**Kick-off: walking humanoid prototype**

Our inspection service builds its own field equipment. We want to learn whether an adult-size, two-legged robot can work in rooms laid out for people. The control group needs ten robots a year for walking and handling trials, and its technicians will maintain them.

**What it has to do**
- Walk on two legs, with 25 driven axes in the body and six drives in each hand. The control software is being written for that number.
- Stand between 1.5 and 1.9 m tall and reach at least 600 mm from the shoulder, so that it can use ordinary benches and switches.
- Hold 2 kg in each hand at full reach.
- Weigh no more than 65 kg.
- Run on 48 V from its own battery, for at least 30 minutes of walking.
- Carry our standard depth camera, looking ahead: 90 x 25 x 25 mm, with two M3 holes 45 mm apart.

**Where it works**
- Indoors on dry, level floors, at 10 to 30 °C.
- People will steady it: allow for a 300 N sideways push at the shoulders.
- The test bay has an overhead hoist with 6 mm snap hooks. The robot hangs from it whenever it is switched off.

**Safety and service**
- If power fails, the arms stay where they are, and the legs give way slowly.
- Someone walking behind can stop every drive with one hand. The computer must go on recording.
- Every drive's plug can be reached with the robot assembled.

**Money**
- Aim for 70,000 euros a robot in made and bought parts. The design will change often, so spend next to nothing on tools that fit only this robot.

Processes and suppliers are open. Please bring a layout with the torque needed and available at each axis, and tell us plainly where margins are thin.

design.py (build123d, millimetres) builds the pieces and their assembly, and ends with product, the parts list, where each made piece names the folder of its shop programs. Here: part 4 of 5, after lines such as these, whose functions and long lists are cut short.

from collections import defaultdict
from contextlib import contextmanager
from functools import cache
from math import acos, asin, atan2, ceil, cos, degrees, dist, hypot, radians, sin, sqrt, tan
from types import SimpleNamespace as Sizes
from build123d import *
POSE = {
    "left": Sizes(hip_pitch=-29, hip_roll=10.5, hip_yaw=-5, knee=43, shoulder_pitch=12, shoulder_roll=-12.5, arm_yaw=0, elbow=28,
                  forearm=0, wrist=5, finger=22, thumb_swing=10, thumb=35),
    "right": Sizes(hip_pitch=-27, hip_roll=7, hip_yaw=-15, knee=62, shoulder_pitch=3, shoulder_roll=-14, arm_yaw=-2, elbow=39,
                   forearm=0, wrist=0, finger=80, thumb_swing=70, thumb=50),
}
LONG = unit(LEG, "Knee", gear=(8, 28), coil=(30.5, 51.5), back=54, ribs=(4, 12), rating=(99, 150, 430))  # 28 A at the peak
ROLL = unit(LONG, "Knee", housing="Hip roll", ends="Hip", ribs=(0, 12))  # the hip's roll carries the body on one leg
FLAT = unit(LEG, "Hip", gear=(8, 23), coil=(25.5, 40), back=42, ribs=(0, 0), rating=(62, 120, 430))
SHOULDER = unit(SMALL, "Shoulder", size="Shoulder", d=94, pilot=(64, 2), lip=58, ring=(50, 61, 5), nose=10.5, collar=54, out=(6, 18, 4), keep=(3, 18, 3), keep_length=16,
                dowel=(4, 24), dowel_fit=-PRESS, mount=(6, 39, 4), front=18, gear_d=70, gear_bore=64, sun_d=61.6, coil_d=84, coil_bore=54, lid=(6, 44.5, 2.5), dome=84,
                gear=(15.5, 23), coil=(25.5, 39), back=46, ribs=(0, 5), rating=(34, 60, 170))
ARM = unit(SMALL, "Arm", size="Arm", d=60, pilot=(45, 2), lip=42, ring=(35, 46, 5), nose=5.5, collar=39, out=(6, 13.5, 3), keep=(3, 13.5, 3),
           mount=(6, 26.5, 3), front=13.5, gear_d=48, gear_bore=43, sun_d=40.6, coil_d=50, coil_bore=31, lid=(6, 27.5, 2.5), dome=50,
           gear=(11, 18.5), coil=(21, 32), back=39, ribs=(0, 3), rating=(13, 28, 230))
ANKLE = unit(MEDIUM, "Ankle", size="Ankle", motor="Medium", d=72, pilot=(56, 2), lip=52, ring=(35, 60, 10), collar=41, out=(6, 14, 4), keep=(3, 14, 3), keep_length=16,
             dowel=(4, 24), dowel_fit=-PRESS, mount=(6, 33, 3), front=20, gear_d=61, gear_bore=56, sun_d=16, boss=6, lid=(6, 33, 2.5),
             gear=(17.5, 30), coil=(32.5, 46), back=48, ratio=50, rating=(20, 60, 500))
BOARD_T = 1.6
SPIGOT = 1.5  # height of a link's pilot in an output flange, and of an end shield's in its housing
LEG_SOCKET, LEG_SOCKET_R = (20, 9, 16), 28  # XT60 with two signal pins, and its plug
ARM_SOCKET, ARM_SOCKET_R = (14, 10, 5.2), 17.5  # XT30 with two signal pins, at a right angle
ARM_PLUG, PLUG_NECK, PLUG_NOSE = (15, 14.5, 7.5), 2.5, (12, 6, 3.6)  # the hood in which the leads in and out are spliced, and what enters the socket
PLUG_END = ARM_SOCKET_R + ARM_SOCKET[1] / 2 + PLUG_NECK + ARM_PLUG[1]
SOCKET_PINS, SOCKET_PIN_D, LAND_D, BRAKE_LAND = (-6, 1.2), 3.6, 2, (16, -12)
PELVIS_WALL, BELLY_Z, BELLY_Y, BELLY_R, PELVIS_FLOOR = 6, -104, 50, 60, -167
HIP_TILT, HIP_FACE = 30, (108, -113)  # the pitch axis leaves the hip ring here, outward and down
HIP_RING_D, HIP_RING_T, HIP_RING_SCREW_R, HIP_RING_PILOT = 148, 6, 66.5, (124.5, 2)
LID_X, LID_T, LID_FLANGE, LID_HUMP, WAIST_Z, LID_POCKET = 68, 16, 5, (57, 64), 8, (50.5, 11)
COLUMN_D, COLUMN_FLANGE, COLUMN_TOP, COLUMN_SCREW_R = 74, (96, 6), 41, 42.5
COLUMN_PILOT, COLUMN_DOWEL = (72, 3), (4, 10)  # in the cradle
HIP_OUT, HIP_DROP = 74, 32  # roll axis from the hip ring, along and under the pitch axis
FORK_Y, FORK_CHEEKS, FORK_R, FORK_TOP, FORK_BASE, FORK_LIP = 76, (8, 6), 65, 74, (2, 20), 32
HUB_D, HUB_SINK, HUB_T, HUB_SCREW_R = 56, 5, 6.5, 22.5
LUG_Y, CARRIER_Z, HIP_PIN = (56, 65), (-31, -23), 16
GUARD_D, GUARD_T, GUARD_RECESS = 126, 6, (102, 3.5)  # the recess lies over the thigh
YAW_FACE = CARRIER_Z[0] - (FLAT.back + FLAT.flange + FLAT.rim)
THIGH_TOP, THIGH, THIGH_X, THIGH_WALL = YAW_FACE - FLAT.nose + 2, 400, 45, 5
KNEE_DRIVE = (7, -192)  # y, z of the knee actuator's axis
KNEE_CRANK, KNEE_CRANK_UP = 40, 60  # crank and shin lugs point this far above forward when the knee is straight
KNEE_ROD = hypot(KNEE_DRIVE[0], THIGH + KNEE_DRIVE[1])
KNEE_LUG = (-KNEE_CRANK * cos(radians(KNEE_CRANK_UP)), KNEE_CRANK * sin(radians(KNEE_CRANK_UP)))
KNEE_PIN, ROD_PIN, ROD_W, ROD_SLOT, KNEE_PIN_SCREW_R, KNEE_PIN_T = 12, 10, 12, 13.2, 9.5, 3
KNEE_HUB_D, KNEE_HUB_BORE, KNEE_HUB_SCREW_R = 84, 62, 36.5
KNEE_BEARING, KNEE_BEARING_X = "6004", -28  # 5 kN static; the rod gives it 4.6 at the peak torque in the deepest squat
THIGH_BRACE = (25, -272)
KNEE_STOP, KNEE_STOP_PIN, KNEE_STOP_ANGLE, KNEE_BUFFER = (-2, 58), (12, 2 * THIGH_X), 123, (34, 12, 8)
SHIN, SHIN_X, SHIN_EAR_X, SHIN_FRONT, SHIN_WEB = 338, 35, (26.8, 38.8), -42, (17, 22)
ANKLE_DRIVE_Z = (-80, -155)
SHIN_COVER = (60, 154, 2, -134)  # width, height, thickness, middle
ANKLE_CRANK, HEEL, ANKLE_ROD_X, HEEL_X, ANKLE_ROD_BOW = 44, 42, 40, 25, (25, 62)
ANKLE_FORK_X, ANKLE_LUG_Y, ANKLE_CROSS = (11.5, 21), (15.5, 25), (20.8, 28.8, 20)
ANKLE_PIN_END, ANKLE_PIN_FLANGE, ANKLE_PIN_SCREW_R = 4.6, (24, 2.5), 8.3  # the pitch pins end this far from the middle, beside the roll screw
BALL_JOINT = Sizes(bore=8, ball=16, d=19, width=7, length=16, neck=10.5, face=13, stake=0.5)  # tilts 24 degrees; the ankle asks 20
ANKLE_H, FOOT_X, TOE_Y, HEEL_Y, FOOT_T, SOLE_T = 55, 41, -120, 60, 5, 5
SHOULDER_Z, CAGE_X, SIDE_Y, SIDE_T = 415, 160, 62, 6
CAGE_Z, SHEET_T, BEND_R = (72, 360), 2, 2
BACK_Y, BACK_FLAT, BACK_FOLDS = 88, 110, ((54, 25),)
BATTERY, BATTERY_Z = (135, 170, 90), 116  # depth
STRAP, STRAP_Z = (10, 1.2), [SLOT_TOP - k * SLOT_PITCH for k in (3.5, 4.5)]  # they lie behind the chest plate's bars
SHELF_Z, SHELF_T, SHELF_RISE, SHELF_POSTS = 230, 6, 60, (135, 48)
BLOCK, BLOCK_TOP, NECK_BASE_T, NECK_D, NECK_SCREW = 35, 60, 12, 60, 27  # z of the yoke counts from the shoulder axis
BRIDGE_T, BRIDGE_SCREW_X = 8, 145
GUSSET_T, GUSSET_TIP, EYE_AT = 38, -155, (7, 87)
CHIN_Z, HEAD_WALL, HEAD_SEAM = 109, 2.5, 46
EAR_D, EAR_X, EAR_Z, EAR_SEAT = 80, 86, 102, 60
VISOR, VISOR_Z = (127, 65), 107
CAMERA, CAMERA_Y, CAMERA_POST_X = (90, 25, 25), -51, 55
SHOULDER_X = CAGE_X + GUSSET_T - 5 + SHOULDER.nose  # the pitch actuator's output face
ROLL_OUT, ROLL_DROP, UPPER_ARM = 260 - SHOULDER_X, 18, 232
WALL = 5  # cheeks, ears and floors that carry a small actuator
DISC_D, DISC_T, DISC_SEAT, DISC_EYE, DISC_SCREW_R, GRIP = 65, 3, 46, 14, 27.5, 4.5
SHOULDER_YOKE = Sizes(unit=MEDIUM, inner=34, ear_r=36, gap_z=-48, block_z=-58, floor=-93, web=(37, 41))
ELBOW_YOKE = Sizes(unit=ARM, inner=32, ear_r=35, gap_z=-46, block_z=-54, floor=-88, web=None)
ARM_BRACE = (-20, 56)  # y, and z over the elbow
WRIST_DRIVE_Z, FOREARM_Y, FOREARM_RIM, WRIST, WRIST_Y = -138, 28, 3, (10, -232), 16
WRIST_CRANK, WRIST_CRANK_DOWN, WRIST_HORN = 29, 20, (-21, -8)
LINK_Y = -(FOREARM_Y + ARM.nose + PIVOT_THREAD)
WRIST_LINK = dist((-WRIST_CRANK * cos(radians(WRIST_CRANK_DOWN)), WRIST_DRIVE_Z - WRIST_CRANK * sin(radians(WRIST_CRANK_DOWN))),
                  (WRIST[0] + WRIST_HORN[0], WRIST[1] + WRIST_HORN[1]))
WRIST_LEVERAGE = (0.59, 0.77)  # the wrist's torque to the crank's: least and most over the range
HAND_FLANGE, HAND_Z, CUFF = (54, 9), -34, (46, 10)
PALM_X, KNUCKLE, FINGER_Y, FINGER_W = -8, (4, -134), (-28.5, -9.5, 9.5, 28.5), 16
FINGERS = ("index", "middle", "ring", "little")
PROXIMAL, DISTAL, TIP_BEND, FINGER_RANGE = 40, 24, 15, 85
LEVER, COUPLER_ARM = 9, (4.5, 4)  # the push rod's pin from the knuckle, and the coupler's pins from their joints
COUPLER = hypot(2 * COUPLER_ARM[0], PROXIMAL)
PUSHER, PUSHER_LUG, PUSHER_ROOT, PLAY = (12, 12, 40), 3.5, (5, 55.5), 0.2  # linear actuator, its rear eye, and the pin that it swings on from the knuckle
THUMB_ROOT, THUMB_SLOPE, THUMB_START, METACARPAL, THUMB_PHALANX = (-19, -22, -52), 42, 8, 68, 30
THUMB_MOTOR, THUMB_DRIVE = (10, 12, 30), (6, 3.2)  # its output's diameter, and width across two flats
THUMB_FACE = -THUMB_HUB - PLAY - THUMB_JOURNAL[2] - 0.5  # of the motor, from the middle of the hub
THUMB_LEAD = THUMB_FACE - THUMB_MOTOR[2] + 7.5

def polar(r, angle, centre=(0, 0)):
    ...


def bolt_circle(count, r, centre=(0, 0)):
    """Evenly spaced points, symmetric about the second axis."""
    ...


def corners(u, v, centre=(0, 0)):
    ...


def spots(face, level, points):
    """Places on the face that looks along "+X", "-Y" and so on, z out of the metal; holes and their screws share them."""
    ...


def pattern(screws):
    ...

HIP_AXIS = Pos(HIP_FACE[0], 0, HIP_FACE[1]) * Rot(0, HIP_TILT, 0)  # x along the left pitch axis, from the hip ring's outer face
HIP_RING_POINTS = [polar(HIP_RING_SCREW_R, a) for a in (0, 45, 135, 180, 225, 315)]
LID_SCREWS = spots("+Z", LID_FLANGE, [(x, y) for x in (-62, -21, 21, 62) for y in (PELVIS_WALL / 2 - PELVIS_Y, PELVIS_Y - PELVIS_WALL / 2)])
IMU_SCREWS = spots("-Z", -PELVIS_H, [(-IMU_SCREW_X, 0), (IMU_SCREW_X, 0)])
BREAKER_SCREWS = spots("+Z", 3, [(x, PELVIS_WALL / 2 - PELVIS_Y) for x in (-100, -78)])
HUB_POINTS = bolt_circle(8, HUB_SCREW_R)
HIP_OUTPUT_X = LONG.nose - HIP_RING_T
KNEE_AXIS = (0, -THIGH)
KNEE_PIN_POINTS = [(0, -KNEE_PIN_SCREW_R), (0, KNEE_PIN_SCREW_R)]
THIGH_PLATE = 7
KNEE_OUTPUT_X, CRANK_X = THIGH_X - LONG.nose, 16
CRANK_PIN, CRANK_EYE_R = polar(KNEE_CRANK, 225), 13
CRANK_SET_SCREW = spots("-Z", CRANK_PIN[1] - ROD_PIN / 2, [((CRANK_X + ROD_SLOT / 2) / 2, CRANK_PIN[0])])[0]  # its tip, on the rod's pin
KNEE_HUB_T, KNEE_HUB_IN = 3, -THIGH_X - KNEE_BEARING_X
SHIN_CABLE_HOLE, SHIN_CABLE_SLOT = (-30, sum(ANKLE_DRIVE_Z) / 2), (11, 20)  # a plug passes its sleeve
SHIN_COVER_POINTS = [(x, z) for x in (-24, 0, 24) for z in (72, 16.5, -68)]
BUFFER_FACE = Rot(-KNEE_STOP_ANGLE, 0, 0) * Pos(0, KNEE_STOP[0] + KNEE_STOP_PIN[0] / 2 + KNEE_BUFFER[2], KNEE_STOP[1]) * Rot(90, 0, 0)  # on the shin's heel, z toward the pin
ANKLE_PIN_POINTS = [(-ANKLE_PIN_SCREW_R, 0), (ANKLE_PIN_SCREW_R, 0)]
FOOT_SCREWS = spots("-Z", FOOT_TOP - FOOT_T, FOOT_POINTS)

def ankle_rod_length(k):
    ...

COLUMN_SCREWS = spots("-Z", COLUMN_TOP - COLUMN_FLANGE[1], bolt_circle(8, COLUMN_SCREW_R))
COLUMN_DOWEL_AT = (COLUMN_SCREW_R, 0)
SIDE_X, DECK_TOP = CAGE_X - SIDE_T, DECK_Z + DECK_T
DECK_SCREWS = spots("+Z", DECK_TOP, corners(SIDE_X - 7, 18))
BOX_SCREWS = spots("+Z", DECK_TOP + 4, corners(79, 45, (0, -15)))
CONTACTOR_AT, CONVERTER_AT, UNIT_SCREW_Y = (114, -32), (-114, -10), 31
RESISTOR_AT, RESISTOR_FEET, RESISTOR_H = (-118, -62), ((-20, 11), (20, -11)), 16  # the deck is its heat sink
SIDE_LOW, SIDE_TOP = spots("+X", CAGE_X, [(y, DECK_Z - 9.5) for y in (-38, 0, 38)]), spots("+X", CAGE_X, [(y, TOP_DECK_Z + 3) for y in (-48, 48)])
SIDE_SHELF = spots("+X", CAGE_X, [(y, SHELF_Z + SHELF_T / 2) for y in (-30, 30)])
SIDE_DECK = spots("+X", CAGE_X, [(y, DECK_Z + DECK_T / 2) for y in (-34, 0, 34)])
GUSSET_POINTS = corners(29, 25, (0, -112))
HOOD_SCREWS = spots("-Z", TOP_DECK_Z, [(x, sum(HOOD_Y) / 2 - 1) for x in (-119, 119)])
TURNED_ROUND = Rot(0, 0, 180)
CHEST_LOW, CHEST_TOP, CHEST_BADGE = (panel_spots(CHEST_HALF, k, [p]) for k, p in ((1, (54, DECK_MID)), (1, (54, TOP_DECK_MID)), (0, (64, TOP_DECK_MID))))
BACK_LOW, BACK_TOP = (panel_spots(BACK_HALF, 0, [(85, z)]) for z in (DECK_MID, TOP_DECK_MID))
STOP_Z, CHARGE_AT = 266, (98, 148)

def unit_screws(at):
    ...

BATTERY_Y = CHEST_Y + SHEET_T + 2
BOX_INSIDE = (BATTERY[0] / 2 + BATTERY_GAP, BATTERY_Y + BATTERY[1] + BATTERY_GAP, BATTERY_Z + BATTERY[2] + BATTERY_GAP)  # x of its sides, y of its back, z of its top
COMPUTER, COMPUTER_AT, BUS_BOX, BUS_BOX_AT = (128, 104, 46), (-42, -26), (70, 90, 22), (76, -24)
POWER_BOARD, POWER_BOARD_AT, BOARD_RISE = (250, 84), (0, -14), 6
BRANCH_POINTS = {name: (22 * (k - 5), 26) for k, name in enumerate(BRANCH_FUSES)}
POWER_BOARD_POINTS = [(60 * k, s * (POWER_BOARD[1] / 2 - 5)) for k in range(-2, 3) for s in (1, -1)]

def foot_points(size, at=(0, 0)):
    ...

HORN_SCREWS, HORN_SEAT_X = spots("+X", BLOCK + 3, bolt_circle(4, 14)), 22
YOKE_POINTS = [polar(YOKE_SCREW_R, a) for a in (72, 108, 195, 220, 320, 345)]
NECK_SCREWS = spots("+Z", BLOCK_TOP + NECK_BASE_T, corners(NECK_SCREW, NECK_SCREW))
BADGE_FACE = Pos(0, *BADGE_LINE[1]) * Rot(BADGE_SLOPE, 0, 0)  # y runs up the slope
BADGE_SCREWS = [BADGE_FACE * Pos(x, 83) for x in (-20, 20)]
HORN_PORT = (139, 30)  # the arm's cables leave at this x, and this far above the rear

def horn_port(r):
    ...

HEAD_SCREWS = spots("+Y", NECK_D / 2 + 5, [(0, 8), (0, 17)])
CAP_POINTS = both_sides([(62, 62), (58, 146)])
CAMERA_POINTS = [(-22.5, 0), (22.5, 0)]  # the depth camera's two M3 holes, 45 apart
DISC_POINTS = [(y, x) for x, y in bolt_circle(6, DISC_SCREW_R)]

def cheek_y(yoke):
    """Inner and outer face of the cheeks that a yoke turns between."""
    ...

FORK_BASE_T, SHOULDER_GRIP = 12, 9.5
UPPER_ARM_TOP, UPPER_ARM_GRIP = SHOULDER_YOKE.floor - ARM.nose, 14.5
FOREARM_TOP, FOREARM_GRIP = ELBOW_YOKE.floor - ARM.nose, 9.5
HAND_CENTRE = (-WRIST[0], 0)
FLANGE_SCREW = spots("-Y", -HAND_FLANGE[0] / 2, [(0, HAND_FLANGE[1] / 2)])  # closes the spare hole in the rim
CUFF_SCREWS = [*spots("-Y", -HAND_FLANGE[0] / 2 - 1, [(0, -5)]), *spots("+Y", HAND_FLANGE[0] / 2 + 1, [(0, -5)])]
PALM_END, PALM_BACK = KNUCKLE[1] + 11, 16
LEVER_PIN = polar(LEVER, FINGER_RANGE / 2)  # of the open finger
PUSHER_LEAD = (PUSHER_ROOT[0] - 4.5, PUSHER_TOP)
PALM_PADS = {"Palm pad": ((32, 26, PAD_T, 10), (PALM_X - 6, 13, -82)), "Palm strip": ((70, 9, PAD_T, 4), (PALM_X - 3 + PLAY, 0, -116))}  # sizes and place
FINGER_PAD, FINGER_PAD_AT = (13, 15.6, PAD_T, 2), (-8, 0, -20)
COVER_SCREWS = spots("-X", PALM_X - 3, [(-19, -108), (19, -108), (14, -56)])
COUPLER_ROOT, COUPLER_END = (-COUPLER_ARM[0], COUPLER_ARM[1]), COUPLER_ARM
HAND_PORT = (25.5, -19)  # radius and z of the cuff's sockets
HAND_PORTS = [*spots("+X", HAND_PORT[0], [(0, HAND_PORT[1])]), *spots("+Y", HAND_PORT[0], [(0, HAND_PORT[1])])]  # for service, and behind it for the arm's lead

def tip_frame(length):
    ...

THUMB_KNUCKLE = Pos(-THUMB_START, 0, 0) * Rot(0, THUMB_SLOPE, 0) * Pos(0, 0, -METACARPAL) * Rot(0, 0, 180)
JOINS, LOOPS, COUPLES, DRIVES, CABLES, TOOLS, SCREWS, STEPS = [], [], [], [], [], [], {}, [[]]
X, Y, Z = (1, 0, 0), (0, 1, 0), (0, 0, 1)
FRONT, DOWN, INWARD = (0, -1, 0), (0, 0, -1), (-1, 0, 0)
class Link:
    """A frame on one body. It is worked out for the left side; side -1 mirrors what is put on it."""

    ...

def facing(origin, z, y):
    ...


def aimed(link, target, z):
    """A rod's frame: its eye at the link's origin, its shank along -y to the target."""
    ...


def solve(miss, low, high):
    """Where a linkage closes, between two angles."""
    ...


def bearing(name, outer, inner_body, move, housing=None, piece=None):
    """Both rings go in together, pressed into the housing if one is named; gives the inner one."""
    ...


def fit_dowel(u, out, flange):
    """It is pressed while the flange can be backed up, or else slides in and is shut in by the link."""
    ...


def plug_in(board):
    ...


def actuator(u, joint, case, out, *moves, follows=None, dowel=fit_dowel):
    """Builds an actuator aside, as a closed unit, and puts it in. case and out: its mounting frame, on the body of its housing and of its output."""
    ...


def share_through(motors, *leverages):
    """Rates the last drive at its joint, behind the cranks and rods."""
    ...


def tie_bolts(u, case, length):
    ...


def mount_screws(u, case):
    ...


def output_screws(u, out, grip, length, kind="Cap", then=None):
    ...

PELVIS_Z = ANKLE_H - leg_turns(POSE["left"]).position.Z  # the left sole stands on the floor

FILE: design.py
def build_shin(name, shin):
    """Shin, ankle drives and foot; the foot is held level."""
    centre = shin * Pos(0, 0, -SHIN)
    up = (Location(centre.frame.position) * Pos(Z)).position
    up = (centre.frame.inverse() * Pos(up)).position
    cross = centre.hinge(f"{name} ankle pitch", f"{name} ankle cross", X, degrees(atan2(-up.Y, up.Z)), (-40, 40))
    foot = cross.hinge(f"{name} ankle roll", f"{name} foot", Y, degrees(asin(up.X)), (-15, 15))
    frame = shin.put("Shin")
    (shin * facing((-SHIN_WEB[1], *SHIN_CABLE_HOLE), X, Z)).put("Shin grommet", (0, 0, -60), glue=frame)
    (shin * BUFFER_FACE).put("Knee buffer", (0, 0, 15), glue=frame)
    for s in (1, -1):
        (shin * Pos(s * (SHIN_EAR_X[1] + 1), 0, 0) * Rot(0, s * 90, 0) * Pos(0, 0, -1)).put("Knee bush", (0, 0, 20), press=frame)
    with shin.group(f"{name} foot set", (0, 0, -60)):
        foot.put("Ankle bracket")
        plate = foot.put("Foot", (0, 0, -20))
        foot.screws(FOOT_SCREWS, "Countersunk", 5, 12)
        (foot * Pos(0, 0, -ANKLE_H)).put("Sole", (0, 0, -20), glue=plate)
        with cross.group(f"{name} ankle cross", (0, 0, 30)):
            block = cross.put("Ankle cross")
            for s in (1, -1):
                (cross * facing((s * ANKLE_CROSS[0] / 2, 0, 0), (s, 0, 0), Z)).put("Ankle pitch bush", (0, 0, 15), press=block)
                (cross * facing((0, s * ANKLE_CROSS[1] / 2, 0), (0, s, 0), Z)).put("Ankle roll bush", (0, 0, 15), press=block)
        (foot * facing((0, ANKLE_LUG_Y[1], 0), Y, Z)).put("Ankle roll nut", (0, 25, 0))
        (foot * facing((0, ANKLE_LUG_Y[1], 0), FRONT, Z)).put("Ankle roll screw", (0, 0, 65))
    for s in (1, -1):
        pin = centre * facing((s * ANKLE_FORK_X[1], 0, 0), (s, 0, 0), Z)
        pin.put("Ankle pin", (0, 0, 25))
        pin.screws(spots("+Z", ANKLE_PIN_FLANGE[1], ANKLE_PIN_POINTS), "Countersunk", 3, 10)
    sockets = []
    for k, (which, s, joint, other) in enumerate((("upper", 1, "pitch", "roll"), ("lower", -1, "roll", "pitch"))):
        axis = shin * Pos(s * SHIN_WEB[0], 0, ANKLE_DRIVE_Z[k])
        heel, pin = foot * Pos(s * HEEL_X, HEEL, 0), (s * (ANKLE_ROD_X - SHIN_WEB[0]), ANKLE_CRANK, 0)
        angle = solve(lambda a: heel.local(axis * Rot(a, 0, 0), pin).length - ankle_rod_length(k), -70, 70)
        crank = axis.hinge(f"{name} {which} ankle crank", f"{name} {which} ankle crank", X, angle)
        case, out = axis * facing((0, 0, 0), (s, 0, 0), (0, 0, -s)), crank * facing((0, 0, 0), (s, 0, 0), Y)
        sockets.append(actuator(ANKLE, f"{name} ankle {joint}", case, out, (0, 0, -90), follows=crank.body))
        # Both motors work both axes, together for pitch and opposed for roll; each is listed under one of them
        share_through(2, (HEEL if joint == "pitch" else HEEL_X) / ANKLE_CRANK)
        DRIVES[-1]["with"] = f"{name} ankle {other}"
        mount_screws(ANKLE, case)
        plug_in(sockets[-1])
        (out * Pos(0, 0, ANKLE.nose)).put("Ankle crank", (0, 0, 30))
        output_screws(ANKLE, out, GRIP, 25)
        top = crank * Pos(pin)
        top.joint(f"{name} {which} ankle rod", f"{name} {which} ankle rod", "ball", X, 0, None)
        rod = aimed(top, top.local(heel), X).on(f"{name} {which} ankle rod")
        eyes = [(rod, top * Rot(0, s * 90, 0)), (rod * Pos(0, -ankle_rod_length(k), 0), heel * Rot(0, s * 90, 0))]
        with shin.group(f"{name} {which} rod set", (s * 40, 0, 0)):
            bar = rod.put(f"{which.title()} ankle rod")
            for eye, ball in eyes:
                rings = [eye.add("Ball joint outer ring"), ball.add("Ball joint inner ring")]
                eye.step(rings, (0, 0, 20))
                JOINS.extend([rings[0], bar, how] for how in ("press", "stake"))
        for _, ball in eyes:
            ball.screws([Pos(0, 0, BALL_JOINT.length / 2)], "Button", BALL_JOINT.bore, 25)
        LOOPS.append({"type": "ball", "between": [rod.body, foot.body], "at": heel.point(), "axis": heel.axis(X)})
    cover = shin * facing((0, SHIN_FRONT + SHIN_COVER[2], SHIN_COVER[3]), FRONT, Z)
    cover.put("Shin cover", (0, 0, 20))
    cover.screws(spots("+Z", SHIN_COVER[2], SHIN_COVER_POINTS), "Countersunk", 3, 6)
    return frame, sockets


def build_leg(name, pelvis):
    q, ring = POSE[name], pelvis * HIP_AXIS
    fork = ring.hinge(f"{name} hip pitch", f"{name} hip fork", X, q.hip_pitch, (-100, 30))
    centre = fork * Pos(HIP_OUT, 0, -HIP_DROP)
    carrier = (centre * Rot(0, -HIP_TILT, 0)).hinge(f"{name} hip roll", f"{name} hip carrier", Y, q.hip_roll, (-45, 15))
    thigh = carrier.hinge(f"{name} hip yaw", f"{name} thigh", Z, q.hip_yaw, (-45, 45))
    shin = (thigh * Pos(0, *KNEE_AXIS)).hinge(f"{name} knee", f"{name} shin", X, q.knee, (0, 120))
    drive = thigh * Pos(0, *KNEE_DRIVE)
    crank = drive.hinge(f"{name} knee crank", f"{name} knee crank", X, q.knee - KNEE_CRANK_UP - 45)
    eye, lug = crank * Pos(0, *CRANK_PIN), shin * Pos(0, *KNEE_LUG)
    rod = aimed(eye.hinge(f"{name} knee rod", f"{name} knee rod", X), eye.local(lug), X)
    LOOPS.append({"between": [rod.body, shin.body], "at": lug.point(), "axis": lug.axis(X)})
    leg = Sizes(fork=fork, centre=centre, carrier=carrier, thigh=thigh, shin=shin)

    seat_at = facing((-HIP_RING_T, 0, 0), X, Y)
    with ring.group(f"{name} hip drive", (130, 0, 0)):
        (ring * seat_at * Rot(0, 0, 90)).put("Hip ring")
        leg.pitch = actuator(LONG, f"{name} hip pitch", ring * seat_at, fork * seat_at, (0, 0, -30))
        tie_bolts(LONG, ring * seat_at, 65)
    ring.screws(spots("+X", 0, HIP_RING_POINTS), "Countersunk", 5, 12)
    fork_copy = fork.put("Hip fork", (30, 0, 0))
    output_screws(LONG, fork * seat_at, FORK_BASE[1] - HIP_OUTPUT_X, 40)

    with carrier.group(f"{name} leg", (0, 0, -130)):
        carrier_copy = carrier.put("Hip carrier")
        seat_at = facing((0, 0, YAW_FACE), DOWN, X)
        leg.yaw = actuator(FLAT, f"{name} hip yaw", carrier * seat_at, thigh * seat_at, (0, 0, 40))
        (carrier * seat_at).put("Guard ring", (0, 0, 30))
        (carrier * seat_at).screws(spots("+Z", GUARD_T, pattern(FLAT.mount)), "Cap", FLAT.mount[2], 65)
        channel = thigh.put("Thigh", (0, 0, -30))
        output_screws(FLAT, thigh * seat_at, THIGH_PLATE - 2, 30)
        with thigh.group(f"{name} knee linkage", (0, 130, 0)):
            bar = rod.put("Knee rod")
            for y in (0, -KNEE_ROD):
                (rod * Pos(0, y, 0)).put("Rod bush", (0, 0, 20), press=bar)
            crank_copy = crank.put("Knee crank", (0, 0, 60))
            (eye * facing((-CRANK_X, 0, 0), X, Z)).put("Hardened pin 10x32", (0, 0, -40), press=crank_copy)
            (crank * CRANK_SET_SCREW).put("Set screw M4x6", (0, 0, 12))
        seat_at = facing((THIGH_X, 0, 0), INWARD, Z)
        leg.knee = actuator(LONG, f"{name} knee", drive * seat_at, crank * seat_at, (0, 0, -30), follows=crank.body)
        tie_bolts(LONG, drive * seat_at, 65)
        output_screws(LONG, crank * seat_at, 10, 35)
        hub = drive * facing((-THIGH_X, 0, 0), INWARD, Z)
        with hub.group(f"{name} knee support", (0, 0, 30)):
            JOINS.append([bearing(KNEE_BEARING, hub * Pos(0, 0, KNEE_HUB_IN), crank.body, (0, 0, -20), hub.put("Knee hub")), crank_copy, "glue"])
        hub.screws(spots("+Z", KNEE_HUB_T, bolt_circle(6, KNEE_HUB_SCREW_R)), "Countersunk", 3, 8)
        (thigh * facing((THIGH_WALL - THIGH_X, *THIGH_BRACE), X, Y)).put("Thigh brace", (0, 60, 0))
        thigh.screws([*spots("+X", THIGH_X, [THIGH_BRACE]), *spots("-X", -THIGH_X, [THIGH_BRACE])], "Countersunk", 4, 16)
        (thigh * facing((-THIGH_X, KNEE_STOP[0], KNEE_STOP[1] - THIGH), X, Y)).put("Hardened pin 12x90", (0, 0, -100), press=channel)  # with a spacer between the walls
        with thigh.group(f"{name} lower leg", (0, 0, -90)):
            shin_copy, leg.ankle = build_shin(name, shin)
        for s in (1, -1):
            pin = thigh * facing((s * THIGH_X, *KNEE_AXIS), (s, 0, 0), Z)
            pin.put("Knee pin", (0, 0, 25))
            pin.screws(spots("+Z", KNEE_PIN_T, KNEE_PIN_POINTS), "Button", 3, 8)
        (lug * facing((-14, 0, 0), X, Z)).put("Hardened pin 10x28", (0, 0, -70), press=shin_copy)
        lug.screws([*spots("+X", 14, [(0, 0)]), *spots("-X", -14, [(0, 0)])], "Button", 6, 8)

    seat_at = facing((0, FORK_Y, 0), FRONT, Z)
    leg.roll = actuator(ROLL, f"{name} hip roll", centre * seat_at, carrier * seat_at, (0, 0, -30))
    tie_bolts(ROLL, centre * seat_at, 65)
    output_screws(ROLL, carrier * seat_at, FORK_Y - ROLL.nose - LUG_Y[0], 35, then=(carrier, (120, 0, 30)))
    hub = centre * facing((0, HUB_SINK - FORK_Y, 0), FRONT, Z)
    with hub.group(f"{name} hip support", (0, 0, 30)):  # the pin goes into its bearing on the bench, and then by its head into the carrier
        race = bearing("6803", hub * Pos(0, 0, 1), carrier.body, (0, 0, 20), hub.put("Hip hub"))
        JOINS.append([(carrier * facing((0, HUB_SINK - FORK_Y - 6, 0), FRONT, Z)).put("Hip pin", (0, 0, 30), press=race), carrier_copy, "press"])
    hub.screws(spots("+Z", HUB_T, HUB_POINTS), "Countersunk", 3, 10)
    return leg


def build_digit(name, root, angle, piece):
    """A digit's first member on its knuckle, with the actuator that swings it; 100 N on a lever of 6.5 to 9 mm, with 0.4 of stroke to spare at each end."""
    member = root.hinge(name, name, Y, angle, (0, FINGER_RANGE))
    anchor, eye = root * Pos(PUSHER_ROOT[0], 0, PUSHER_ROOT[1]), member * Pos(LEVER_PIN[0], 0, LEVER_PIN[1])
    case, reach = aimed(anchor.hinge(f"{name} actuator", f"{name} actuator", Y), anchor.local(eye), Y), anchor.local(eye).length
    rod = case * Pos(0, -reach, 0)
    rod.joint(f"{name} rod", f"{name} rod", "slide", FRONT, reach, [dist(PUSHER_ROOT, polar(LEVER, s * FINGER_RANGE / 2)) for s in (1, -1)])
    LOOPS.append({"between": [f"{name} rod", name], "at": eye.point(), "axis": eye.axis(Y)})
    copy = member.put(piece)
    parts = [case.add("Finger actuator"), rod.on(f"{name} rod").add("Finger actuator rod")]
    case.step(parts, (0, 25, 0))
    (eye * facing((0, -FINGER_W / 2, 0), Y, Z)).put("Knurled pin 2.5x16", (0, 0, -20), press=copy)
    DRIVES.append({"joint": name, "by": parts, "rated": 0.6, "peak": 0.9, "speed": 100})
    return member, copy

def build_hand(name, hand):
    q = POSE[name]
    palm = hand.put("Palm")
    for port in HAND_PORTS:
        (hand * port).put("Hand socket", (0, 0, 20), glue=palm)
    (hand * facing((PALM_BACK, -5, -62), INWARD, Z)).put("Hand controller", (0, 0, 40), glue=palm)  # on foam tape
    for finger, y in zip(FINGERS, FINGER_Y):
        label, root = f"{name} {finger} finger", hand * Pos(KNUCKLE[0], y, KNUCKLE[1])
        with hand.group(label, (-60, 0, 0)):
            proximal, copy = build_digit(label, root, q.finger, "Proximal")
            middle, anchor, end = proximal * Pos(0, 0, -PROXIMAL), root * Pos(COUPLER_ROOT[0], 0, COUPLER_ROOT[1]), (COUPLER_END[0], 0, COUPLER_END[1])
            distal = middle.hinge(f"{label} end", f"{label} end", Y, solve(lambda a: anchor.local(middle * Rot(0, a, 0), end).length - COUPLER, -10, 110))
            link = aimed(anchor.hinge(f"{label} coupler", f"{label} coupler", Y), anchor.local(distal, end), Y)
            LOOPS.append({"between": [link.body, distal.body], "at": distal.point(end), "axis": distal.axis(Y)})
            with proximal.group(f"{label} end set", (-40, 0, 0)):
                bone = distal.put("Distal")
                (distal * tip_frame(DISTAL)).put("Finger tip", (0, 0, -20), glue=bone)
                link.put("Coupler", (0, 20, 0))
                (distal * facing((end[0], -4, end[2]), Y, Z)).put("Knurled pin 2.5x8", (0, 0, -15), press=bone)
            (middle * facing((0, -FINGER_W / 2, 0), Y, Z)).put("Knurled pin 3x16", (0, 0, -20), press=copy)
            (proximal * facing(FINGER_PAD_AT, INWARD, Z)).put("Finger pad", (0, 0, 10), glue=copy)
    for piece, (x, z) in (("Knurled pin 3x80", (0, 0)), ("Knurled pin 2.5x80", COUPLER_ROOT), ("Knurled pin 2.5x80", PUSHER_ROOT)):
        (hand * facing((KNUCKLE[0] + x, -40, KNUCKLE[1] + z), Y, Z)).put(piece, (0, 0, -90), press=palm)
    root = hand * Pos(THUMB_ROOT)
    thumb = root.hinge(f"{name} thumb swing", f"{name} metacarpal", Z, q.thumb_swing, (0, 75))
    with hand.group(f"{name} thumb", (-12, 0, 0), (0, -90, 0)):
        cover = hand.put("Palm cover")
        for piece, (_, at) in PALM_PADS.items():
            (hand * facing(at, INWARD, Z)).put(piece, (0, 0, 10), glue=cover)
        with thumb.group(f"{name} thumb set", (-40, 0, 0)):
            base, knuckle_at = thumb.put("Metacarpal"), thumb * THUMB_KNUCKLE
            with knuckle_at.group(f"{name} thumb end", (0, 0, -70)):
                phalanx, copy = build_digit(f"{name} thumb", knuckle_at, q.thumb, "Thumb phalanx")
                (phalanx * tip_frame(THUMB_PHALANX)).put("Finger tip", (0, 0, -20), glue=copy)
            (knuckle_at * facing((0, -10, 0), Y, Z)).put("Knurled pin 3x20", (0, 0, -25), press=base)
            (knuckle_at * facing((PUSHER_ROOT[0], -8, PUSHER_ROOT[1]), Y, Z)).put("Knurled pin 2.5x16", (0, 0, -25), press=base)
        thumb.put("Thumb journal", (0, 0, -45), glue=base)
        face = Pos(0, 0, THUMB_FACE)
        parts = [(root * face).add("Thumb motor"), (thumb * face).add("Thumb motor shaft")]
        root.step(parts, (0, 0, -50))
        JOINS.append([parts[0], cover, "glue"])
        DRIVES.append({"joint": f"{name} thumb swing", "by": parts, "rated": 0.2, "peak": 0.5, "speed": 100})
        (thumb * Pos(0, 0, 1.5)).put("Knurled pin 3x10", (0, 0, 14), press=base)
    hand.screws(COVER_SCREWS, "Tapping", 2.2, 9.5, below=PLAY, then=(hand, (0, 80, 0)))
    TOOLS.append({"on": palm, "at": hand.point((-25, 0, -110)), "payload_kg": 2})
    wire_hand(hand, thumb * THUMB_KNUCKLE)


def build_yoke(yoke, piece, link, parent_body, across, along, below):
    """A yoke with the actuator in its sleeve and the one between its ears. Gives both drivers, and the dowel that goes in with the drive disc."""
    copy, seat_at = link.put(piece), facing((0, 0, yoke.floor), DOWN, X)
    lower = actuator(ARM, along, link * seat_at, below * facing((0, 0, yoke.floor), DOWN, Y), (0, 0, -140))
    mount_screws(ARM, link * seat_at)
    bearing("6802", link * facing((0, yoke.inner, 0), Y, Z), parent_body.body, (0, 0, 20), copy)
    seat_at = facing((0, -yoke.inner, 0), FRONT, X)
    ends = Sizes()  # this dowel would foul the ear and the cheek, so it goes in with the drive disc
    upper = actuator(yoke.unit, across, link * seat_at, parent_body * facing((0, -yoke.inner, 0), FRONT, Z), (0, 0, -5.8),
                     tuple((link * seat_at).local(link * Pos(0, -yoke.inner, 0), (0, 0, 90))), dowel=lambda *place: setattr(ends, "dowel", place))
    mount_screws(yoke.unit, link * seat_at)
    plug_in(upper)
    plug_in(lower)
    return upper, lower, ends


def build_discs(yoke, cheeks, ends):
    """The discs that close a yoke's joint; y is its axis. The output bearing locates the joint, and the idler's greased journal slides in its 6802."""
    fit_dowel(*ends.dowel)
    for s, piece in ((-1, "Drive disc"), (1, "Idler disc")):
        disc = cheeks * facing((0, s * cheek_y(yoke)[1], 0), (0, s, 0), Z)
        disc.put(piece, (0, 0, 20))
        disc.screws(spots("+Z", DISC_T, DISC_POINTS), "Countersunk", 3, 8)
    output_screws(yoke.unit, cheeks * facing((0, -yoke.inner, 0), FRONT, Z), GRIP, 20, "Countersunk")


def build_arm(name, gusset):
    q = POSE[name]
    fork = (gusset * Pos(SHOULDER_X - CAGE_X, 0, 0)).hinge(f"{name} shoulder pitch", f"{name} shoulder fork", X, q.shoulder_pitch, (-170, 60))
    centre = fork * Pos(ROLL_OUT, 0, -ROLL_DROP)
    yoke = centre.hinge(f"{name} shoulder roll", f"{name} shoulder yoke", Y, q.shoulder_roll, (-120, 10))
    upper = yoke.hinge(f"{name} arm yaw", f"{name} upper arm", Z, q.arm_yaw, (-90, 90))
    joint = upper * Pos(0, 0, -UPPER_ARM)
    elbow = joint.hinge(f"{name} elbow", f"{name} elbow yoke", INWARD, q.elbow, (0, 120))
    forearm = elbow.hinge(f"{name} forearm roll", f"{name} forearm", Z, q.forearm, (-90, 90))
    mount = (forearm * Pos(WRIST[0], 0, WRIST[1])).hinge(f"{name} wrist", f"{name} hand", Y, q.wrist, (-45, 45))
    drive, horn, pin = forearm * Pos(0, -FOREARM_Y, WRIST_DRIVE_Z), mount * Pos(WRIST_HORN[0], LINK_Y, WRIST_HORN[1]), (-WRIST_CRANK, LINK_Y + FOREARM_Y, 0)
    crank = drive.hinge(f"{name} wrist crank", f"{name} wrist crank", Y, solve(lambda a: horn.local(drive * Rot(0, a, 0), pin).length - WRIST_LINK, -60, 30))
    eye = crank * Pos(pin)
    link = aimed(eye.hinge(f"{name} wrist link", f"{name} wrist link", Y), eye.local(horn), FRONT)
    LOOPS.append({"between": [link.body, mount.body], "at": horn.point(), "axis": horn.axis(Y)})
    arm, quarter = Sizes(fork=fork, yoke=yoke, upper=upper, elbow=elbow, forearm=forearm, hand=mount * Pos(*HAND_CENTRE, HAND_Z)), Rot(0, 0, 90)

    def shoulder():
        case = gusset * facing((GUSSET_T - WALL, 0, 0), X, (0, *polar(1, HORN_PORT[1])))
        arm.pitch = actuator(SHOULDER, f"{name} shoulder pitch", case, fork * facing((-SHOULDER.nose, 0, 0), X, Z), (0, 0, -60))
        mount_screws(SHOULDER, case)
        plug_in(arm.pitch)

    def limb():
        fork.put("Shoulder fork", (20, 0, 0))
        output_screws(SHOULDER, fork * facing((-SHOULDER.nose, 0, 0), X, Z), SHOULDER_GRIP, 30)
        with fork.group(f"{name} arm", (110, 0, 0)):
            arm.roll, arm.yaw, shoulder_ends = build_yoke(SHOULDER_YOKE, "Shoulder yoke", yoke, centre, f"{name} shoulder roll", f"{name} arm yaw", upper)
            upper.put("Upper arm", (0, 0, -20))
            output_screws(ARM, upper * facing((0, 0, SHOULDER_YOKE.floor), DOWN, Y), UPPER_ARM_GRIP, 30)
            inner, outer = cheek_y(ELBOW_YOKE)
            brace = (ARM_BRACE[0], ARM_BRACE[1] - UPPER_ARM)
            (upper * facing((-inner, *brace), X, Y)).put("Arm brace", (0, -40, 0))
            upper.screws([*spots("+X", outer, [brace]), *spots("-X", -outer, [brace])], "Button", 3, 12)
            with upper.group(f"{name} lower arm", (0, 0, -90)):
                arm.bend, arm.twist, elbow_ends = build_yoke(ELBOW_YOKE, "Elbow yoke", elbow * quarter, joint * quarter, f"{name} elbow", f"{name} forearm roll", forearm)
                frame, ears = forearm.put("Forearm", (0, 0, -20)), [facing((0, s * WRIST_Y, 0), (0, s, 0), Z) for s in (1, -1)]
                for ear in ears:
                    (forearm * Pos(WRIST[0], 0, WRIST[1]) * ear).put("Wrist bush", (0, 0, 15), press=frame)
                output_screws(ARM, forearm * facing((0, 0, ELBOW_YOKE.floor), DOWN, Y), FOREARM_GRIP, 25)
                x, z = polar(1, 150)
                case, out = drive * facing((0, 0, 0), FRONT, (x, 0, z)), crank * facing((0, 0, 0), FRONT, INWARD)
                arm.wrist = actuator(ARM, f"{name} wrist", case, out, (0, 0, -80), follows=crank.body)
                share_through(1, *WRIST_LEVERAGE)
                mount_screws(ARM, case)
                plug_in(arm.wrist)
                (out * Pos(0, 0, ARM.nose)).put("Wrist crank", (0, 0, 20))
                output_screws(ARM, out, GRIP, 20, "Countersunk")
                with forearm.group(f"{name} hand", (0, 0, -40)):
                    build_hand(name, arm.hand)
                    mount.put("Hand mount", (0, 0, 30))
                    arm.hand.screws(CUFF_SCREWS, "Countersunk", 3, 12)
                    arm.hand.screws(FLANGE_SCREW, "Button", 3, 6, below=2)
                for ear in ears:
                    (mount * ear).put("Pivot screw", (0, 0, 15))
                with link.group(f"{name} wrist link set", (0, 0, 20)):
                    bar = link.put("Wrist link")
                    for y in (0, -WRIST_LINK):
                        (link * Pos(0, y, 0)).put("Wrist bush", (0, 0, 15), press=bar)
                for end in (eye, horn):
                    (end * facing((0, 0, 0), FRONT, Z)).put("Pivot screw", (0, 0, 15))
            build_discs(ELBOW_YOKE, joint * quarter, elbow_ends)
        build_discs(SHOULDER_YOKE, centre, shoulder_ends)

    arm.shoulder, arm.limb = shoulder, limb
    return arm


def build_head(yoke):
    yoke.put("Neck", (0, 0, 20))
    yoke.screws(NECK_SCREWS, "Cap", 5, 16, below=5.5)
    head = yoke * Pos(0, 0, CHIN_Z)
    with head.group("head", (0, 0, 40)):
        shell = head.put("Head shell")
        head.put("Visor", (0, -40, 0), glue=shell)
        for s in (1, -1):
            (head * facing((s * EAR_X, 0, EAR_Z), (s, 0, 0), Z)).put("Ear disc", (0, 0, 20), glue=shell)
        camera = head * facing((0, CAMERA_Y, VISOR_Z), Y, Z)
        with camera.group("camera", (0, 0, 130)):
            head.put("Camera baffle", (0, -20, 0), glue=camera.put("Depth camera"))
            camera.put("Camera bracket", (0, 0, 20))
            camera.screws(spots("+Z", SHEET_T, CAMERA_POINTS), "Button", 3, 6)
        camera.screws(spots("+Z", SHEET_T, [(s * CAMERA_POST_X, 0) for s in (1, -1)]), "Tapping", 2.9, 9.5)
    head.screws(HEAD_SCREWS, "Cap", 4, 10, below=0.5)
    head.put("Head cap", (0, 70, 0))
    head.screws(spots("+Y", HEAD_SEAM + 3, CAP_POINTS), "Tapping", 2.9, 13)
    return head


def build_cage(torso, sides):
    torso.put("Deck", (0, 0, 20))
    torso.screws(DECK_SCREWS, "Cap", 4, 12)
    box, (side_x, end, roof) = torso.put("Battery box", (0, 0, 30)), BOX_INSIDE
    for s in (1, -1):
        for at in (facing((s * side_x, -25, BATTERY_Z + 12), (-s, 0, 0), Y), facing((s * 57, -25, roof), DOWN, Y), facing((s * 57, end, BATTERY_Z + 45), FRONT, Z)):
            (torso * at).put("Battery pad", (0, 0, 5), tuple((torso * at).local(torso * Pos(at.position), (0, -190, 0))), glue=box)
    torso.screws(BOX_SCREWS, "Button", 4, 10)
    for piece, at in (("Contactor", CONTACTOR_AT), ("Converter", CONVERTER_AT)):
        (torso * Pos(*at, DECK_TOP)).put(piece, (0, 0, 30))
        torso.screws(unit_screws(at), "Button", 4, 10)
    resistor = torso * Pos(*RESISTOR_AT, DECK_TOP)
    with resistor.group("brake resistor", (0, 0, 30)):
        resistor.put("Brake resistor")
        (resistor * Pos(0, 0, RESISTOR_H)).put("Thermal cut-out", (0, 0, 10))
    resistor.screws(spots("+Z", 2, RESISTOR_FEET), "Button", 3, 6)
    (torso * Pos(0, BATTERY_Y, BATTERY_Z)).put("Battery", (0, -200, 0))
    for z in STRAP_Z:
        strap = (torso * Pos(0, 0, z)).add("Battery strap")
        STEPS[-1].append({"put": [strap], "in_place": "tied"})
        JOINS.append([strap, box, "tie"])
    for side in sides:
        side.put("Side plate", (20, 0, 0))
        side.screws(SIDE_LOW, "Countersunk", 5, 12)
        side.screws(SIDE_DECK, "Countersunk", 3, 12)
    shelf = torso * Pos(0, 0, SHELF_Z)
    upper = shelf * Pos(0, 0, SHELF_T + SHELF_RISE)
    with shelf.group("electronics", (0, 0, 150)):
        shelf.put("Lower shelf")
        for piece, size, at in (("Computer", COMPUTER, COMPUTER_AT), ("CAN interface", BUS_BOX, BUS_BOX_AT)):
            (shelf * Pos(*at, SHELF_T)).put(piece, (0, 0, 20))
            shelf.screws(spots("-Z", 0, foot_points(size, at)), "Button", 3, 12)
        for x, y in corners(*SHELF_POSTS):
            (shelf * Pos(x, y, SHELF_T)).put("Shelf post", (0, 0, 20))
        shelf.screws(spots("-Z", 0, corners(*SHELF_POSTS)), "Button", 4, 16)
        upper.put("Upper shelf", (0, 0, 20))
        upper.screws(spots("+Z", SHELF_T, corners(*SHELF_POSTS)), "Button", 4, 16)
        board = upper * Pos(*POWER_BOARD_AT, SHELF_T + BOARD_RISE)
        with board.group("power board", (0, 0, 20)):
            plate = board.put("Power board")
            for x, y in BRANCH_POINTS.values():
                (board * Pos(x, y, BOARD_T) * Rot(0, 180, 0)).put("Leg socket", (0, 0, -20), solder=plate)
        board.screws(spots("+Z", BOARD_T, POWER_BOARD_POINTS), "Tapping", 2.9, 9.5)
    with torso.group("cage top", (0, 0, 30)):
        torso.put("Top deck")
        torso.put("Hood", (0, 0, 20))
        torso.screws(HOOD_SCREWS, "Tapping", 2.9, 13)
    for side in sides:
        side.screws(SIDE_SHELF, "Tapping", 2.9, 16)
        side.screws(SIDE_TOP, "Countersunk", 3, 12)


def build_robot():
    pelvis = Link("pelvis", Pos(0, 0, PELVIS_Z))
    torso = pelvis.hinge("waist", "torso", Z, 0, (-60, 60))
    yoke, both = torso * Pos(0, 0, SHOULDER_Z), lambda link: {name: Link(link.body, link.frame, s) for name, s in (("left", 1), ("right", -1))}
    pelvis.put("Pelvis")
    (pelvis * Pos(0, 0, PELVIS_FLOOR)).put("Inertial unit", (0, -100, 0))
    pelvis.screws(IMU_SCREWS, "Button", 3, 10)
    legs = {name: build_leg(name, side) for name, side in both(pelvis).items()}

    seat_at = facing((0, 0, WAIST_Z), Z, Y)
    with pelvis.group("waist drive", (0, 0, 80)):
        pelvis.put("Pelvis lid")
        waist = actuator(FLAT, "waist", pelvis * seat_at, torso * seat_at, (0, 0, -30))
        tie_bolts(FLAT, pelvis * seat_at, 55)
    pelvis.screws(LID_SCREWS, "Button", 3, 12)
    pelvis.put("Main breaker", (0, 0, 20))
    pelvis.screws(BREAKER_SCREWS, "Button", 3, 10)
    with torso.group("cage floor", (0, 0, 30)):
        torso.put("Cradle")
        with torso.group("waist column", (0, 0, -20)):
            column = torso.put("Waist column")
            (torso * Pos(*COLUMN_DOWEL_AT, COLUMN_TOP - COLUMN_FLANGE[1])).put("Dowel {}x{}".format(*COLUMN_DOWEL), (0, 0, 15), press=column)
        torso.screws(COLUMN_SCREWS, "Cap", 4, 12)
    output_screws(FLAT, torso * seat_at, 10, 35)
    build_cage(torso, both(torso).values())

    arms = {name: build_arm(name, side * Pos(CAGE_X, 0, 0)) for name, side in both(yoke).items()}
    with yoke.group("shoulder beam", (0, 0, 40)):
        yoke.put("Yoke block")
        for side in both(yoke).values():
            horn = side.put("Horn", (20, 0, 0))
            (side * horn_port(SHOULDER.d / 2 + 0.5)).put("Horn grommet", (0, 0, 15), glue=horn)
            side.screws(HORN_SCREWS, "Cap", 5, 16)
        yoke.put("Bridge", (0, 0, 40))
        yoke.screws(spots("+Z", BLOCK_TOP, [(-BRIDGE_SCREW_X, 0), (BRIDGE_SCREW_X, 0)]), "Button", 3, 10)
    for name, side in both(yoke * Pos(CAGE_X, 0, 0)).items():
        with side.group(f"{name} shoulder", (50, 0, 0)):
            side.put("Gusset")
            arms[name].shoulder()
            eye = side * Pos(EYE_AT[0], 0, EYE_AT[1]) * Rot(0, 0, 90 * (name == "left"))
            ring = eye.put("Lifting eye", (0, 0, 20))
            if name == "left":
                hook = side * Pos(EYE_AT[0], 0, EYE_AT[1] + 19) * Rot(-45, 0, 0) * Pos(0, 0, -9.8)
                hook.put("Carabiner", (0, 0, 10), (-40, 0, 0), linked=ring)
                hook.put("Carabiner gate", (20, 0, 0))
        side.screws(spots("+X", GUSSET_T, YOKE_POINTS), "Cap", 4, 45)
        side.screws(spots("+X", 6, GUSSET_POINTS), "Cap", 5, 12)
        arms[name].limb()
    head = build_head(yoke)

    with yoke.group("badge", (0, -60, 0)):
        plate = yoke.put("Badge plate")
        (yoke * BADGE_FACE * Pos(0, 42, 0)).put("Badge", (0, 0, 20), glue=plate)
    yoke.screws(BADGE_SCREWS, "Button", 4, 8)
    back = torso * TURNED_ROUND
    with back.group("back", (0, -70, 0)):
        back.put("Back plate")
        button = back * facing((0, -BACK_Y, STOP_Z), FRONT, Z)
        button.put("Stop button", (0, 0, 50))
        (button * Pos(0, 0, -SHEET_T)).put("Stop button nut", (0, 0, -45))
        socket = back * facing((CHARGE_AT[0], -BACK_Y, CHARGE_AT[1]), FRONT, Z)
        socket.put("Charge socket", (0, 0, 20))
        (socket * Pos(0, 0, -SHEET_T - 4)).put("Charge socket nut", (0, 0, -15))
    back.screws([*BACK_LOW, *BACK_TOP], "Button", 3, 8)
    torso.put("Chest plate", (0, -70, 0))
    torso.screws([*CHEST_LOW, *CHEST_TOP], "Button", 3, 8)
    torso.screws(CHEST_BADGE, "Button", 3, 10)
    wire_robot(pelvis, torso, head, waist, legs, arms)


# ================================================================ cables
def cable(d, colour, *through):
    """through: a link, then points on it; a pair of tuples is a point and the way the cable runs there."""
    points = []
    for item in through:
        if isinstance(item, Link):
            link = item
        else:
            at, *way = item if isinstance(item[0], tuple) else (item,)
            points.append([link.body, link.point(at), *(link.way(Vector(w).normalized()) for w in way)])
    CABLES.append({"d": d, "finish": {"red": "#c0281e plastic", "black": "black rubber"}.get(colour, f"{colour} plastic"), "through": points})


def tie(link, *points):
    cable(2.5, "black", link, *points)
    cable(5, "black", link, points[0], tuple(Vector(points[0]) + (Vector(points[0]) - Vector(points[1])).normalized() * 5))


def leg_plug(board, k, leaving):
    return board, ((0, k * LEG_SOCKET_R, -LEG_SOCKET[2]), (0, 0, -1 if leaving else 1))


def arm_plug(board, leaving, beside=0, over=0):
    """The end of the plug's hood, where the lead in and the lead out lie side by side."""
    s = 1 if leaving else -1
    return board, ((s * 3.3 + beside, PLUG_END, ARM_PLUG[2] / 2 - ARM_SOCKET[2] + over), (0, s, 0))


def wire_motor(u, end):
    """Three leads from the winding and two from the brake, through the end shield to their lands on the board."""
    y, winding, top = -u.lead_r, -u.coil_bore / 2, -u.board_z - BOARD_T
    for k in (-1, 0, 1):
        land = (k * u.land_pitch, -u.land_r)
        if u.size == "Leg":
            cable(2.2, "red", end, (2.6 * k, winding - 1.5, u.back - u.coil[1]), (2.6 * k, y - 8, 1), (3 * k, y - 1, -2.5), (7 * k, y + 2.5, -5.7), (*land, -u.board_z))
        else:
            cable(1, "red", end, (1.1 * k, winding - 4, u.back - u.coil[1]), *((1.1 * k, y - 0.5, z) for z in (SPIGOT, -u.board_z / 2, top)), (3 * k, y + 1, top - 1.6), (*land, top - 0.4))
    for s in (-1, 1) if u.ratio < 0 else ():
        lead = [(0.4 * s, -u.brake[0] / 2, 3.5), *((0.4 * s, y + 0.7, z) for z in (SPIGOT, -u.board_z / 2, top)), (-2, y + 2 + s / 2, top - 2.6), (-BRAKE_LAND[0] / 2, y + 3 + s / 2, top - 2.8),
                (-BRAKE_LAND[0] - 0.9 * s, BRAKE_LAND[1] + 0.9 * s, top - 0.4)]
        cable(0.7, "black", end, *((end.side * x, *rest) for x, *rest in lead))  # both arms have the same board, so its leads are not mirrored


def wire_hand(hand, thumb):
    x, (lead_x, top) = PALM_BACK - 5, PUSHER_LEAD
    cable(2.5, "black", hand, (0, HAND_PORT[0] - 6, HAND_PORT[1]), (2, 7, -23), (4, 0, -38), (6, -1, -48), (x, -4, -56))
    cable(2.5, "black", hand, (HAND_PORT[0] - 6, 0, HAND_PORT[1]), (9, -3, -23), (5, -4.5, -38), (6, -5, -48), (x, -8, -56))
    for colour, s in (("red", 0.55), ("black", -0.55)):
        for k, y in enumerate(FINGER_Y):
            cable(1, colour, hand, (x, s - 15 + 6 * k, -66), (4, s + (y - 15 + 6 * k) / 2, -70), (2, s + y, -76), (KNUCKLE[0] + lead_x, s + y, KNUCKLE[1] + top))
        lead = (THUMB_ROOT[1] + s, THUMB_ROOT[2] + THUMB_LEAD)
        cable(1, colour, hand, (x, s - 16, -62), (2, s - 20, -72), (-3, lead[0], lead[1] + 3), (PALM_X, *lead), (THUMB_ROOT[0] + THUMB_MOTOR[0] / 2, *lead))
        cable(1, colour, hand, (x, s - 12, -55), (0, s - 8, -48), (-10, s - 6, -38), (-24, s - 12, -34), thumb, *((lead_x, s, z) for z in (METACARPAL + 8, METACARPAL - 4, top)))


def wire_arm(name, torso, arm, shoulder_branch, arm_branch):
    yoke, (x, slope) = torso * Pos(0, 0, SHOULDER_Z), HORN_PORT
    port = lambda dx, r: (x + dx, *polar(r, slope))
    arch = {"left": [(137, 66, 75), (150, 55, 122), (180, 45, 160), (220, 35, 166), (266, 28, 134), (300, 24, 72)],
            "right": [(145, 66, 70), (162, 55, 103), (198, 45, 132), (245, 35, 140), (296, 28, 112), (316, 24, 62)]}[name]
    cable(5, "black", torso, *shoulder_branch, (114, 26, 350), (120, 58, 376), yoke, (126, 82, -4), (132, 72, 24), *arm_plug(arm.pitch, False))
    cable(5, "black", *arm_plug(arm.pitch, True), yoke, port(-5, 64), *arch, arm.yoke, (59, 22, 24), *arm_plug(arm.roll, False))
    cable(6, "black", torso, *arm_branch, (92, 26, 350), (102, 56, 372), yoke, (118, 88, 10), *((u - 5 + 2 * k, v + 10, w - 7 + k) for k, (u, v, w) in enumerate(arch)),
          arm.yoke, (52, 50, 10), (54, 48, -18), (62, 26, -38), *arm_plug(arm.yaw, False))
    tie(yoke * Pos(arch[4]), (-5, -4, -4), (1, -5, 2), (7, 1, 6))
    # This loop is 370 long, of which the elbow at 120 degrees and the yaw at 90 take 330; the right one hangs behind the arm
    loop = {"left": [(68, 14, -102), (100, 38, -148), (94, 64, -200), (44, 82, -232)], "right": [(54, 44, -98), (40, 88, -138), (20, 114, -196), (-2, 106, -250)]}[name]
    cable(5, "red", *arm_plug(arm.yaw, True), arm.yoke, (60, 3, -62), arm.upper, *loop, arm.elbow, (-12, 70, 8), *arm_plug(arm.bend, False))
    cable(5, "black", *arm_plug(arm.bend, True), arm.elbow, (-10, 59, -19), *arm_plug(arm.twist, False))
    cable(5, "red", *arm_plug(arm.twist, True), arm.elbow, (-10, 66, -42), (-38, 82, -52), (-66, 68, -70), arm.forearm, (-72, 40, -92), *arm_plug(arm.wrist, False))
    lead, fuse, loop = {"left": ([(-54, 27, -114)], [(-68, 32, -134), (-68, 35, -160)], [(-54, 42, -192), (-22, 52, -222)]),
                        "right": ([(-52, 42, -106), (-30, 66, -98), (30, 64, -98)], [(58, 52, -120), (62, 50, -146)], [(60, 52, -200), (34, 58, -246)])}[name]
    way = tuple(Vector(fuse[1]) - Vector(fuse[0]))
    cable(5, "red", *arm_plug(arm.wrist, True), arm.forearm, *lead, (fuse[0], way))
    cable(9, "red", arm.forearm, *fuse)  # in-line plug with the hand's fuse
    cable(4, "black", arm.forearm, (fuse[1], way), *loop, arm.hand, (0, 48, -10), ((0, HAND_PORT[0] + 5, HAND_PORT[1]), FRONT))


def wire_leg(name, leg, pelvis, pitch_feed, roll_feed, knee_feed):
    cable(7, "red", *pitch_feed, pelvis, (52, 98, -30), (40, 68, -48), (18, 20, -70), (14, -14, -70), *leg_plug(leg.pitch, -1, False))
    cable(7, "black", *roll_feed, pelvis, (60, 160, -52), (88, 218, -92), leg.centre, (-16, 220, 42), *leg_plug(leg.roll, 1, False))
    cable(7, "black", *leg_plug(leg.roll, -1, True), leg.centre, (30, 186, -35), (78, 135, -10), (80, 60, 25), leg.carrier, (52, 15, 16), *leg_plug(leg.yaw, 1, False))
    cable(7, "red", *knee_feed, pelvis, (150, 140, -62), leg.centre, (50, 132, 70), (92, 92, 36), leg.carrier, (88, 52, -8), (80, 44, -44), leg.thigh, (84, 42, -92), (112, 28, -118), (146, 12, -142),
          *leg_plug(leg.knee, 1, False))
    lead, joiner = {"left": ([(150, 16, -238), (132, 42, -276)], (96, 62, -294)), "right": ([(156, 14, -230), (176, 28, -266)], (150, 50, -300))}[name]
    fused = (joiner[0] - 34, joiner[1] + 10, joiner[2])
    way = tuple(Vector(fused) - Vector(joiner))
    cable(7, "black", *leg_plug(leg.knee, -1, True), leg.thigh, *lead, (joiner, way))
    cable(11, "red", leg.thigh, joiner, fused)  # in-line plug with the ankles' fuse
    cable(6, "black", leg.thigh, (fused, way), (30, 56, -290), (26, 18, -296), (27, -22, -330), (29, -42, -385), leg.shin, (36, -42, -22), (45, -34, -60), (45, -10, -88), *arm_plug(leg.ankle[1], False))
    y, z = SHIN_CABLE_HOLE
    for d, colour, beside, over, k in ((2.6, "red", -1.4, -1.4, -1), (2.6, "black", 1.4, -1.4, 1), (2, "yellow", 0, 1.4, 0)):  # two cores and the CAN pair
        half = [(44 + k, -15, 15 + 2 * k), (38 + k, y + 1, 9 + 3 * k), (22, y, 2 + 3 * k)]
        cable(d, colour, *arm_plug(leg.ankle[1], True, beside, over), leg.shin, *((u, v, z + w) for u, v, w in half), *((-u, v, z - w + 6 * k) for u, v, w in half[::-1]),
              *arm_plug(leg.ankle[0], False, beside, over))
